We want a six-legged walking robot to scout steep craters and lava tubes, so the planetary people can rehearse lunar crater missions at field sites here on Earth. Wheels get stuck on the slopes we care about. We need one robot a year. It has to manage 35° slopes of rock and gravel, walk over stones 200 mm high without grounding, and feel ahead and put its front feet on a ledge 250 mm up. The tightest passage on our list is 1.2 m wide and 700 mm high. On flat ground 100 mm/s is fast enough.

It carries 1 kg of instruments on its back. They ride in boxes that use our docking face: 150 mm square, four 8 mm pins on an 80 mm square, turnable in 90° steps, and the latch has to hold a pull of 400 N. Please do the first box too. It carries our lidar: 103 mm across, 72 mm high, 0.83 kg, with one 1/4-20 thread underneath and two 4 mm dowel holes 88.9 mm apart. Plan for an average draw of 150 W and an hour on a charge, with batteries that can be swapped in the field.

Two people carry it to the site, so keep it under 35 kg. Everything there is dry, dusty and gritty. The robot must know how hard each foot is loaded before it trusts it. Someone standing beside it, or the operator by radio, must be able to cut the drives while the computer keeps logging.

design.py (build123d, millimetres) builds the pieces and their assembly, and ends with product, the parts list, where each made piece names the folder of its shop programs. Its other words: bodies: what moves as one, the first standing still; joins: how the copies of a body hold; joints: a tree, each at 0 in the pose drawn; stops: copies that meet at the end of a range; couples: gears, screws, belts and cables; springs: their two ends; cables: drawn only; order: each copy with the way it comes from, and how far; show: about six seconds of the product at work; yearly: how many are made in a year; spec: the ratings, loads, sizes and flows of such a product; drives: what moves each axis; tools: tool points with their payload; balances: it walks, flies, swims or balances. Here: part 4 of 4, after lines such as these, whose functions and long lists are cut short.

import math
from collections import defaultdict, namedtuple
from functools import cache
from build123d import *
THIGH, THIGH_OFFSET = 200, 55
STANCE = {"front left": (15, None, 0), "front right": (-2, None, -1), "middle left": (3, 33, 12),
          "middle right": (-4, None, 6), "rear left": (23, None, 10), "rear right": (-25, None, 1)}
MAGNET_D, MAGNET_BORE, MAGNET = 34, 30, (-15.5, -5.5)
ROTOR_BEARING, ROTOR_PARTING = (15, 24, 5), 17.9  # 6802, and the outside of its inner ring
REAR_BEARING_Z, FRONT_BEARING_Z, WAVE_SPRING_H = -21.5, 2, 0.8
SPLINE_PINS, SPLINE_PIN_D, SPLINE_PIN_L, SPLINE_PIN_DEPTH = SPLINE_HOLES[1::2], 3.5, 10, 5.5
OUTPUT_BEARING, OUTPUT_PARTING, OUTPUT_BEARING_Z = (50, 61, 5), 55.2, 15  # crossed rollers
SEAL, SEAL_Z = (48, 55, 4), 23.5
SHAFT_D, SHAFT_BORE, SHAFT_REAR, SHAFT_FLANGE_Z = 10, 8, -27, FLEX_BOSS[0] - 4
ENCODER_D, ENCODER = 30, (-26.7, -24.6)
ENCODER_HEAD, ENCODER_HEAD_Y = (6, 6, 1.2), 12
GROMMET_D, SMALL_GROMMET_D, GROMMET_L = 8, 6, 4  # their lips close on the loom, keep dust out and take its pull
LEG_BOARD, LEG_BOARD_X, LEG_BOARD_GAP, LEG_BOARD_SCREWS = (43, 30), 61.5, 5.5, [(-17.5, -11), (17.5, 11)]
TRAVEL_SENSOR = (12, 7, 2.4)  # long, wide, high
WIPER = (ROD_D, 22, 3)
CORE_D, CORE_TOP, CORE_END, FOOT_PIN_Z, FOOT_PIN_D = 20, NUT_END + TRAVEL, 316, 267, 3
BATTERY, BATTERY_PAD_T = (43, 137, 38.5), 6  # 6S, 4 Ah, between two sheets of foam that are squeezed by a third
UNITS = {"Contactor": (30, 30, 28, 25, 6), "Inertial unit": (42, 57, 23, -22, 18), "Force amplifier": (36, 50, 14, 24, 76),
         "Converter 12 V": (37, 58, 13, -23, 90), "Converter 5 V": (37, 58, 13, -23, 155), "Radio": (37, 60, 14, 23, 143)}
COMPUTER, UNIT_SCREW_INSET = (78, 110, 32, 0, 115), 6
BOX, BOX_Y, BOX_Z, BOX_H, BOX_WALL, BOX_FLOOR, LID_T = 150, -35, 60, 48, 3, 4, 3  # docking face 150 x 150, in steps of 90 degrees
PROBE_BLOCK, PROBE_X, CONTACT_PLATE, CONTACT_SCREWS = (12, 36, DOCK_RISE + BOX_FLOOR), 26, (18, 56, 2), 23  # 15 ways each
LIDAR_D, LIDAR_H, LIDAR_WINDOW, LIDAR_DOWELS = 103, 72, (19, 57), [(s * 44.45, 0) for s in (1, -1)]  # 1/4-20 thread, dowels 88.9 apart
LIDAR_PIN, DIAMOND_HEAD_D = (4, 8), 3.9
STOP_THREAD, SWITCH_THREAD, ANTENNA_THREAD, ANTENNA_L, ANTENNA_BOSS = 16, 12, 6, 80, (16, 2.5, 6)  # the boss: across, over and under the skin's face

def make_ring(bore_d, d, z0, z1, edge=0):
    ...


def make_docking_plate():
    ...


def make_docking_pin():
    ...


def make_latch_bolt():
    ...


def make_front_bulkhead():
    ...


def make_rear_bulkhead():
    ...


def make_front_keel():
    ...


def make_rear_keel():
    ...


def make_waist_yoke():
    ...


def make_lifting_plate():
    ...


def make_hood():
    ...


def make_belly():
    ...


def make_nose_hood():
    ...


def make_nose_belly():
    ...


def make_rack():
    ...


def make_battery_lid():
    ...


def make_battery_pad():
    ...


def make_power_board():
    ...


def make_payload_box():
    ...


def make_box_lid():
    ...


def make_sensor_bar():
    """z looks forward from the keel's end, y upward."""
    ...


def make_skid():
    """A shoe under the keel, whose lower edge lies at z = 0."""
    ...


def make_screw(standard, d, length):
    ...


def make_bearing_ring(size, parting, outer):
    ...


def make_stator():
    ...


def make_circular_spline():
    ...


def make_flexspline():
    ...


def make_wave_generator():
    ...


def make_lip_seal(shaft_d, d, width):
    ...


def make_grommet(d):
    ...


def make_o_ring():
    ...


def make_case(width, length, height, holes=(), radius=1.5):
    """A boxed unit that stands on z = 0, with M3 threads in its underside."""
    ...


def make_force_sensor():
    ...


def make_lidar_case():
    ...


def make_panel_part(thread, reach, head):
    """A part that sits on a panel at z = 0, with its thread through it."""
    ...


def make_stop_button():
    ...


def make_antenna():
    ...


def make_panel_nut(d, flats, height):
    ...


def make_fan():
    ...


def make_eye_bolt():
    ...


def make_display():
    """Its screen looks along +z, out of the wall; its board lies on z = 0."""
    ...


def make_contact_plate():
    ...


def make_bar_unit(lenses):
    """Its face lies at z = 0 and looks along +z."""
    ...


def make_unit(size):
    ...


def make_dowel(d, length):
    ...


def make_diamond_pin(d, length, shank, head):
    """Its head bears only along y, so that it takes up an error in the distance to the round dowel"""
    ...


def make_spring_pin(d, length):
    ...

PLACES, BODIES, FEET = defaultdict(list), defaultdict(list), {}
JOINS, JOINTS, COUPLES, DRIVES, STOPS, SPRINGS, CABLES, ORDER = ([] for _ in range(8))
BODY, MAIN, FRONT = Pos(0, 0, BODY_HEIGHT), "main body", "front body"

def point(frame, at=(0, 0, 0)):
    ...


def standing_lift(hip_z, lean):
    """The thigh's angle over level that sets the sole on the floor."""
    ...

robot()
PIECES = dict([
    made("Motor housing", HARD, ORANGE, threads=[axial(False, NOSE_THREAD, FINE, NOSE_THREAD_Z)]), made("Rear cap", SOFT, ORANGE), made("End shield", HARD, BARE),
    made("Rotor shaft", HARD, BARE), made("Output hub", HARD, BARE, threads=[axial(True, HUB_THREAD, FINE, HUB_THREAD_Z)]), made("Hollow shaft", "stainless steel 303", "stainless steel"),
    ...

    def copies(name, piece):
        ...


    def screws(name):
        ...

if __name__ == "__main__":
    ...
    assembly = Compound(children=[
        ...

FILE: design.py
        *copies("Docking plate", make_docking_plate()),  # Docking plate
        *copies("Docking pin", make_docking_pin()),  # Docking pin
        *copies("Latch bolt", make_latch_bolt()),  # Latch bolt
        *copies("Front bulkhead", make_front_bulkhead()),  # Front bulkhead
        *copies("Rear bulkhead", make_rear_bulkhead()),  # Rear bulkhead
        *copies("Front keel", make_front_keel()),  # Front keel
        *copies("Rear keel", make_rear_keel()),  # Rear keel
        *copies("Waist yoke", make_waist_yoke()),  # Waist yoke
        *copies("Lifting plate", make_lifting_plate()),  # Lifting plate
        *copies("Hood", make_hood()),  # Hood
        *copies("Belly", make_belly()),  # Belly
        *copies("Nose hood", make_nose_hood()),  # Nose hood
        *copies("Nose belly", make_nose_belly()),  # Nose belly
        *copies("Rack", make_rack()),  # Rack
        *copies("Power board", make_power_board()),  # Power board
        *copies("Payload box", make_payload_box()),  # Payload box
        *copies("Box lid", make_box_lid()),  # Box lid
        *copies("Sensor bar", make_sensor_bar()),  # Sensor bar
        *copies("Skid", make_skid()),  # Skid
        *copies("Stator", make_stator()),  # Stator
        *copies("Circular spline", make_circular_spline()),  # Circular spline
        *copies("Flexspline", make_flexspline()),  # Flexspline
        *copies("Wave generator", make_wave_generator()),  # Wave generator
        *copies("Force sensor", make_force_sensor()),  # Force sensor
        *copies("Stop button", make_stop_button()),  # Stop button
        *copies("Antenna", make_antenna()),  # Antenna
        *copies("Fan", make_fan()),  # Fan
        *copies("Eye bolt", make_eye_bolt()),  # Eye bolt
        *copies("Display", make_display()),  # Display
        *copies("Contact plate", make_contact_plate()),  # Contact plate
        *copies("Battery lid", make_battery_lid()),  # Battery lid
        *copies("Battery pad", make_battery_pad()),  # Battery pad
        *copies("Grommet 8", make_grommet(GROMMET_D)),  # Grommet 8
        *copies("Grommet 6", make_grommet(SMALL_GROMMET_D)),  # Grommet 6
        *copies("Magnet ring", make_ring(MAGNET_BORE, MAGNET_D, *MAGNET, 0.3)),  # Magnet ring
        *copies("Rotor bearing inner ring", make_bearing_ring(ROTOR_BEARING, ROTOR_PARTING, False)),  # Rotor bearing inner ring
        *copies("Rotor bearing outer ring", make_bearing_ring(ROTOR_BEARING, ROTOR_PARTING, True)),  # Rotor bearing outer ring
        *copies("Output bearing inner ring", make_bearing_ring(OUTPUT_BEARING, OUTPUT_PARTING, False)),  # Output bearing inner ring
        *copies("Output bearing outer ring", make_bearing_ring(OUTPUT_BEARING, OUTPUT_PARTING, True)),  # Output bearing outer ring
        *copies("Wave spring", make_ring(20.4, 23.6, 0, WAVE_SPRING_H)),  # Wave spring
        *copies("Lip seal", make_lip_seal(*SEAL)),  # Lip seal
        *copies("O-ring", make_o_ring()),  # O-ring
        *copies("Encoder ring", make_ring(SHAFT_D, ENCODER_D, *ENCODER)),  # Encoder ring
        *copies("Encoder head", make_case(*ENCODER_HEAD, radius=0)),  # Encoder head
        *copies("Board post", make_ring(2.7, 5, 0, LEG_BOARD_GAP)),  # Board post
        *copies("Travel sensor", make_case(*TRAVEL_SENSOR)),  # Travel sensor
        *copies("Wiper", make_lip_seal(*WIPER)),  # Wiper
        *copies("Foot pin", make_spring_pin(FOOT_PIN_D, CORE_D)),  # Foot pin
        *copies("Spline pin", make_spring_pin(SPLINE_PIN_D, SPLINE_PIN_L)),  # Spline pin
        *copies("Lidar dowel", make_dowel(*LIDAR_PIN)),  # Lidar dowel
        *copies("Diamond pin", make_diamond_pin(*LIDAR_PIN, LID_T, DIAMOND_HEAD_D)),  # Diamond pin
        *copies("Contactor", make_unit(UNITS["Contactor"])),  # Contactor
        *copies("Inertial unit", make_unit(UNITS["Inertial unit"])),  # Inertial unit
        *copies("Force amplifier", make_unit(UNITS["Force amplifier"])),  # Force amplifier
        *copies("Converter 12 V", make_unit(UNITS["Converter 12 V"])),  # Converter 12 V
        *copies("Converter 5 V", make_unit(UNITS["Converter 5 V"])),  # Converter 5 V
        *copies("Radio", make_unit(UNITS["Radio"])),  # Radio
        *copies("Computer", make_unit(COMPUTER)),  # Computer
        *copies("Battery", make_case(*BATTERY, radius=4)),  # Battery
        *copies("Probe block", make_unit(PROBE_BLOCK)),  # Probe block
        *copies("Bar washer", make_ring(5.3, 10, 0, 1)),  # Bar washer
        *copies("Latch washer", make_ring(6.4, 18, 0, 1.6)),  # Latch washer
        *copies("Main switch", make_panel_part(SWITCH_THREAD, 10, [(16, 0), (16, 2, 0.5), (10, 2), (10, 4, 0.5)])),  # Main switch
        *copies("Supply socket", make_panel_part(SWITCH_THREAD, 10, [(15, 0), (15, 3, 0.5)])),  # Supply socket
        *copies("Panel nut M16", make_panel_nut(STOP_THREAD, 19, 2.5)),  # Panel nut M16
        *copies("Panel nut M12", make_panel_nut(SWITCH_THREAD, 14, 2.5)),  # Panel nut M12
        *copies("Panel nut M6", make_panel_nut(ANTENNA_THREAD, 9, 2.5)),  # Panel nut M6
        *copies("Stereo camera", make_bar_unit(True)),  # Stereo camera
        *copies("Lamp", make_bar_unit(False)),  # Lamp
        *copies("Lidar", make_lidar_case()),  # Lidar
        *copies("Lidar window", make_ring(LIDAR_D - 7, LIDAR_D - 1, *LIDAR_WINDOW)),  # Lidar window
        *copies("Lidar screw", make_screw("ISO4762", 6.35, 9.5)),  # Lidar screw
        *screws("Cap screw M2.5x25"),  # Cap screw M2.5x25
        *screws("Cap screw M2.5x40"),  # Cap screw M2.5x40
        *screws("Cap screw M3x10"),  # Cap screw M3x10
        *screws("Cap screw M3x12"),  # Cap screw M3x12
        *screws("Cap screw M3x14"),  # Cap screw M3x14
        *screws("Cap screw M3x16"),  # Cap screw M3x16
        *screws("Cap screw M3x20"),  # Cap screw M3x20
        *screws("Cap screw M4x8"),  # Cap screw M4x8
        *screws("Cap screw M4x10"),  # Cap screw M4x10
        *screws("Cap screw M4x12"),  # Cap screw M4x12
        *screws("Cap screw M4x25"),  # Cap screw M4x25
        *screws("Cap screw M5x16"),  # Cap screw M5x16
        *screws("Cap screw M5x20"),  # Cap screw M5x20
        *screws("Cap screw M6x12"),  # Cap screw M6x12
        *screws("Button screw M2.5x6"),  # Button screw M2.5x6
        *screws("Button screw M3x6"),  # Button screw M3x6
        *screws("Button screw M3x8"),  # Button screw M3x8
        *screws("Button screw M3x10"),  # Button screw M3x10
        *screws("Button screw M3x12"),  # Button screw M3x12
        *screws("Sunk screw M3x8"),  # Sunk screw M3x8
        *screws("Tapping screw 2.9x9.5"),  # Tapping screw 2.9x9.5
        *screws("Tapping screw 2.9x13"),  # Tapping screw 2.9x13
    ])


def walk():
    """Two steps of a tripod gait; then it raises its front body and feels ahead with the front legs."""
    tripods = (("front left", "middle right", "rear left"), ("front right", "middle left", "rear right"))
    neutral, sag = {"front": -5, "middle": 0, "rear": 12}, 12
    tucked = -12  # the lean of the middle lower legs: each carries half the weight in its tripod, so its foot is set close in

    def pose(raised, strides):
        move = {"waist": 0}
        for k, tripod in enumerate(tripods):
            for name in tripod:
                (swing, lift, lean), side, loaded = STANCE[name], 1 if name.endswith("left") else -1, raised == 1 - k
                set_lean = tucked if name.startswith("middle") and (lift or strides[k] is not None) else lean
                lift = standing_lift(0, set_lean) - (lift or standing_lift(0, lean)) + 30 * (k == raised) - math.degrees(sag / THIGH) * loaded
                move |= {f"{name} lift": round(side * lift, 1), f"{name} knee": round(-side * (lift + lean - set_lean), 1), f"{name} pitch": 8 * side * (k == raised), f"{name} spring": sag * loaded,
                         f"{name} swing": 0 if strides[k] is None else side * (swing - neutral[name.split()[0]] - strides[k])}
        return move

    reach = {"waist": -20, **{f"front {hand} {joint}": side * angle for hand, side in (("left", 1), ("right", -1)) for joint, angle in (("lift", 50), ("knee", 40), ("pitch", -25))}}
    steps = [(None, (None, None)), (0, (0, None)), (None, (-10, None)), (1, (0, 0)), (None, (12, -12)), (0, (0, 0)), (None, (-12, 12)), (1, (-6, 0)), (None, (0, 0))]
    return [*[{"move": pose(*step), "seconds": 0.5} for step in steps], {"move": reach, "seconds": 1.2}, {"move": pose(None, (0, 0)), "seconds": 1}]


product = {
    "name": "Six-legged crater explorer", "yearly": 1, "balances": True,
    "pieces": PIECES, "bodies": dict(BODIES), "joins": JOINS, "joints": JOINTS, "couples": COUPLES, "drives": DRIVES, "stops": STOPS, "springs": SPRINGS,
    "tools": [{"on": "Box lid-1", "at": point(BODY, (0, BOX_Y, BOX_Z + BOX_H)), "payload_kg": 1}],
    # Rails. Battery: two 6S packs in series, 44.4 V 4 Ah, 30 A main fuse on the power board; the packs come out through their lid and are charged outside the robot.
    #   While they are out, a 48 V bench supply on the hood's socket feeds the converters; diodes keep it from the packs.
    #   Drive rail, 44.4 V, 25 A: battery, contactor, one slow 6.3 A fuse and plug for each leg and for the waist; precharged, and clamped from 57 V.
    #   12 V, 8 A, from its converter behind the main switch: computer, force amplifiers, fan, lamp, contactor coil, and the lidar through the docking face.
    #   5 V, 6 A, from its converter behind the main switch: inertial unit, radio and camera (through the computer's ports), display.
    #   3.3 V, 0.5 A: made on each joint's and each lower leg's supply board; each power stage makes its own 12 V for the gates.
    # Each motor (5 A rated, 9 A peak, 3 A from the rail) hangs on its joint's power stage by its own leads, with its Hall sensors; there are no brakes.
    # Each output encoder is soldered on its joint's supply board; each travel sensor reaches its leg's sensor board through the guide tube.
    # A leg's loom of ten conductors runs from the power board to pitch, swing, lift and knee, through each hollow shaft, and ends on the leg's boards.
    #   Each data pair passes a TVS array on the logic board before it reaches its line driver.
    # The front force sensors go to the amplifier on the front keel, the other four to the one on the rack; both report to the computer.
    # Stop circuit: 12 V from the power board, stop button, the radio's relay, contactor coil. It cuts the drive rail; the computer stays on.
    #   A two-core lead brings both ends of the coil back to the power board, which precharges the rail when the circuit closes and lets the contactor in after.
    "cables": CABLES, "order": ORDER, "show": walk(),
    # Loads: half the weight on the lone middle foot of a tripod, and the latch's rating
    "spec": {"grams": 27000, "volts": 44.4, "watts": 150, "run_hours": 1,
             "loads": [{**FEET["middle right"], "newtons": 145, "way": [0, 0, 1]}, {"on": "Latch bolt-1", "newtons": 400, "way": [0, 0, 1]}]}}
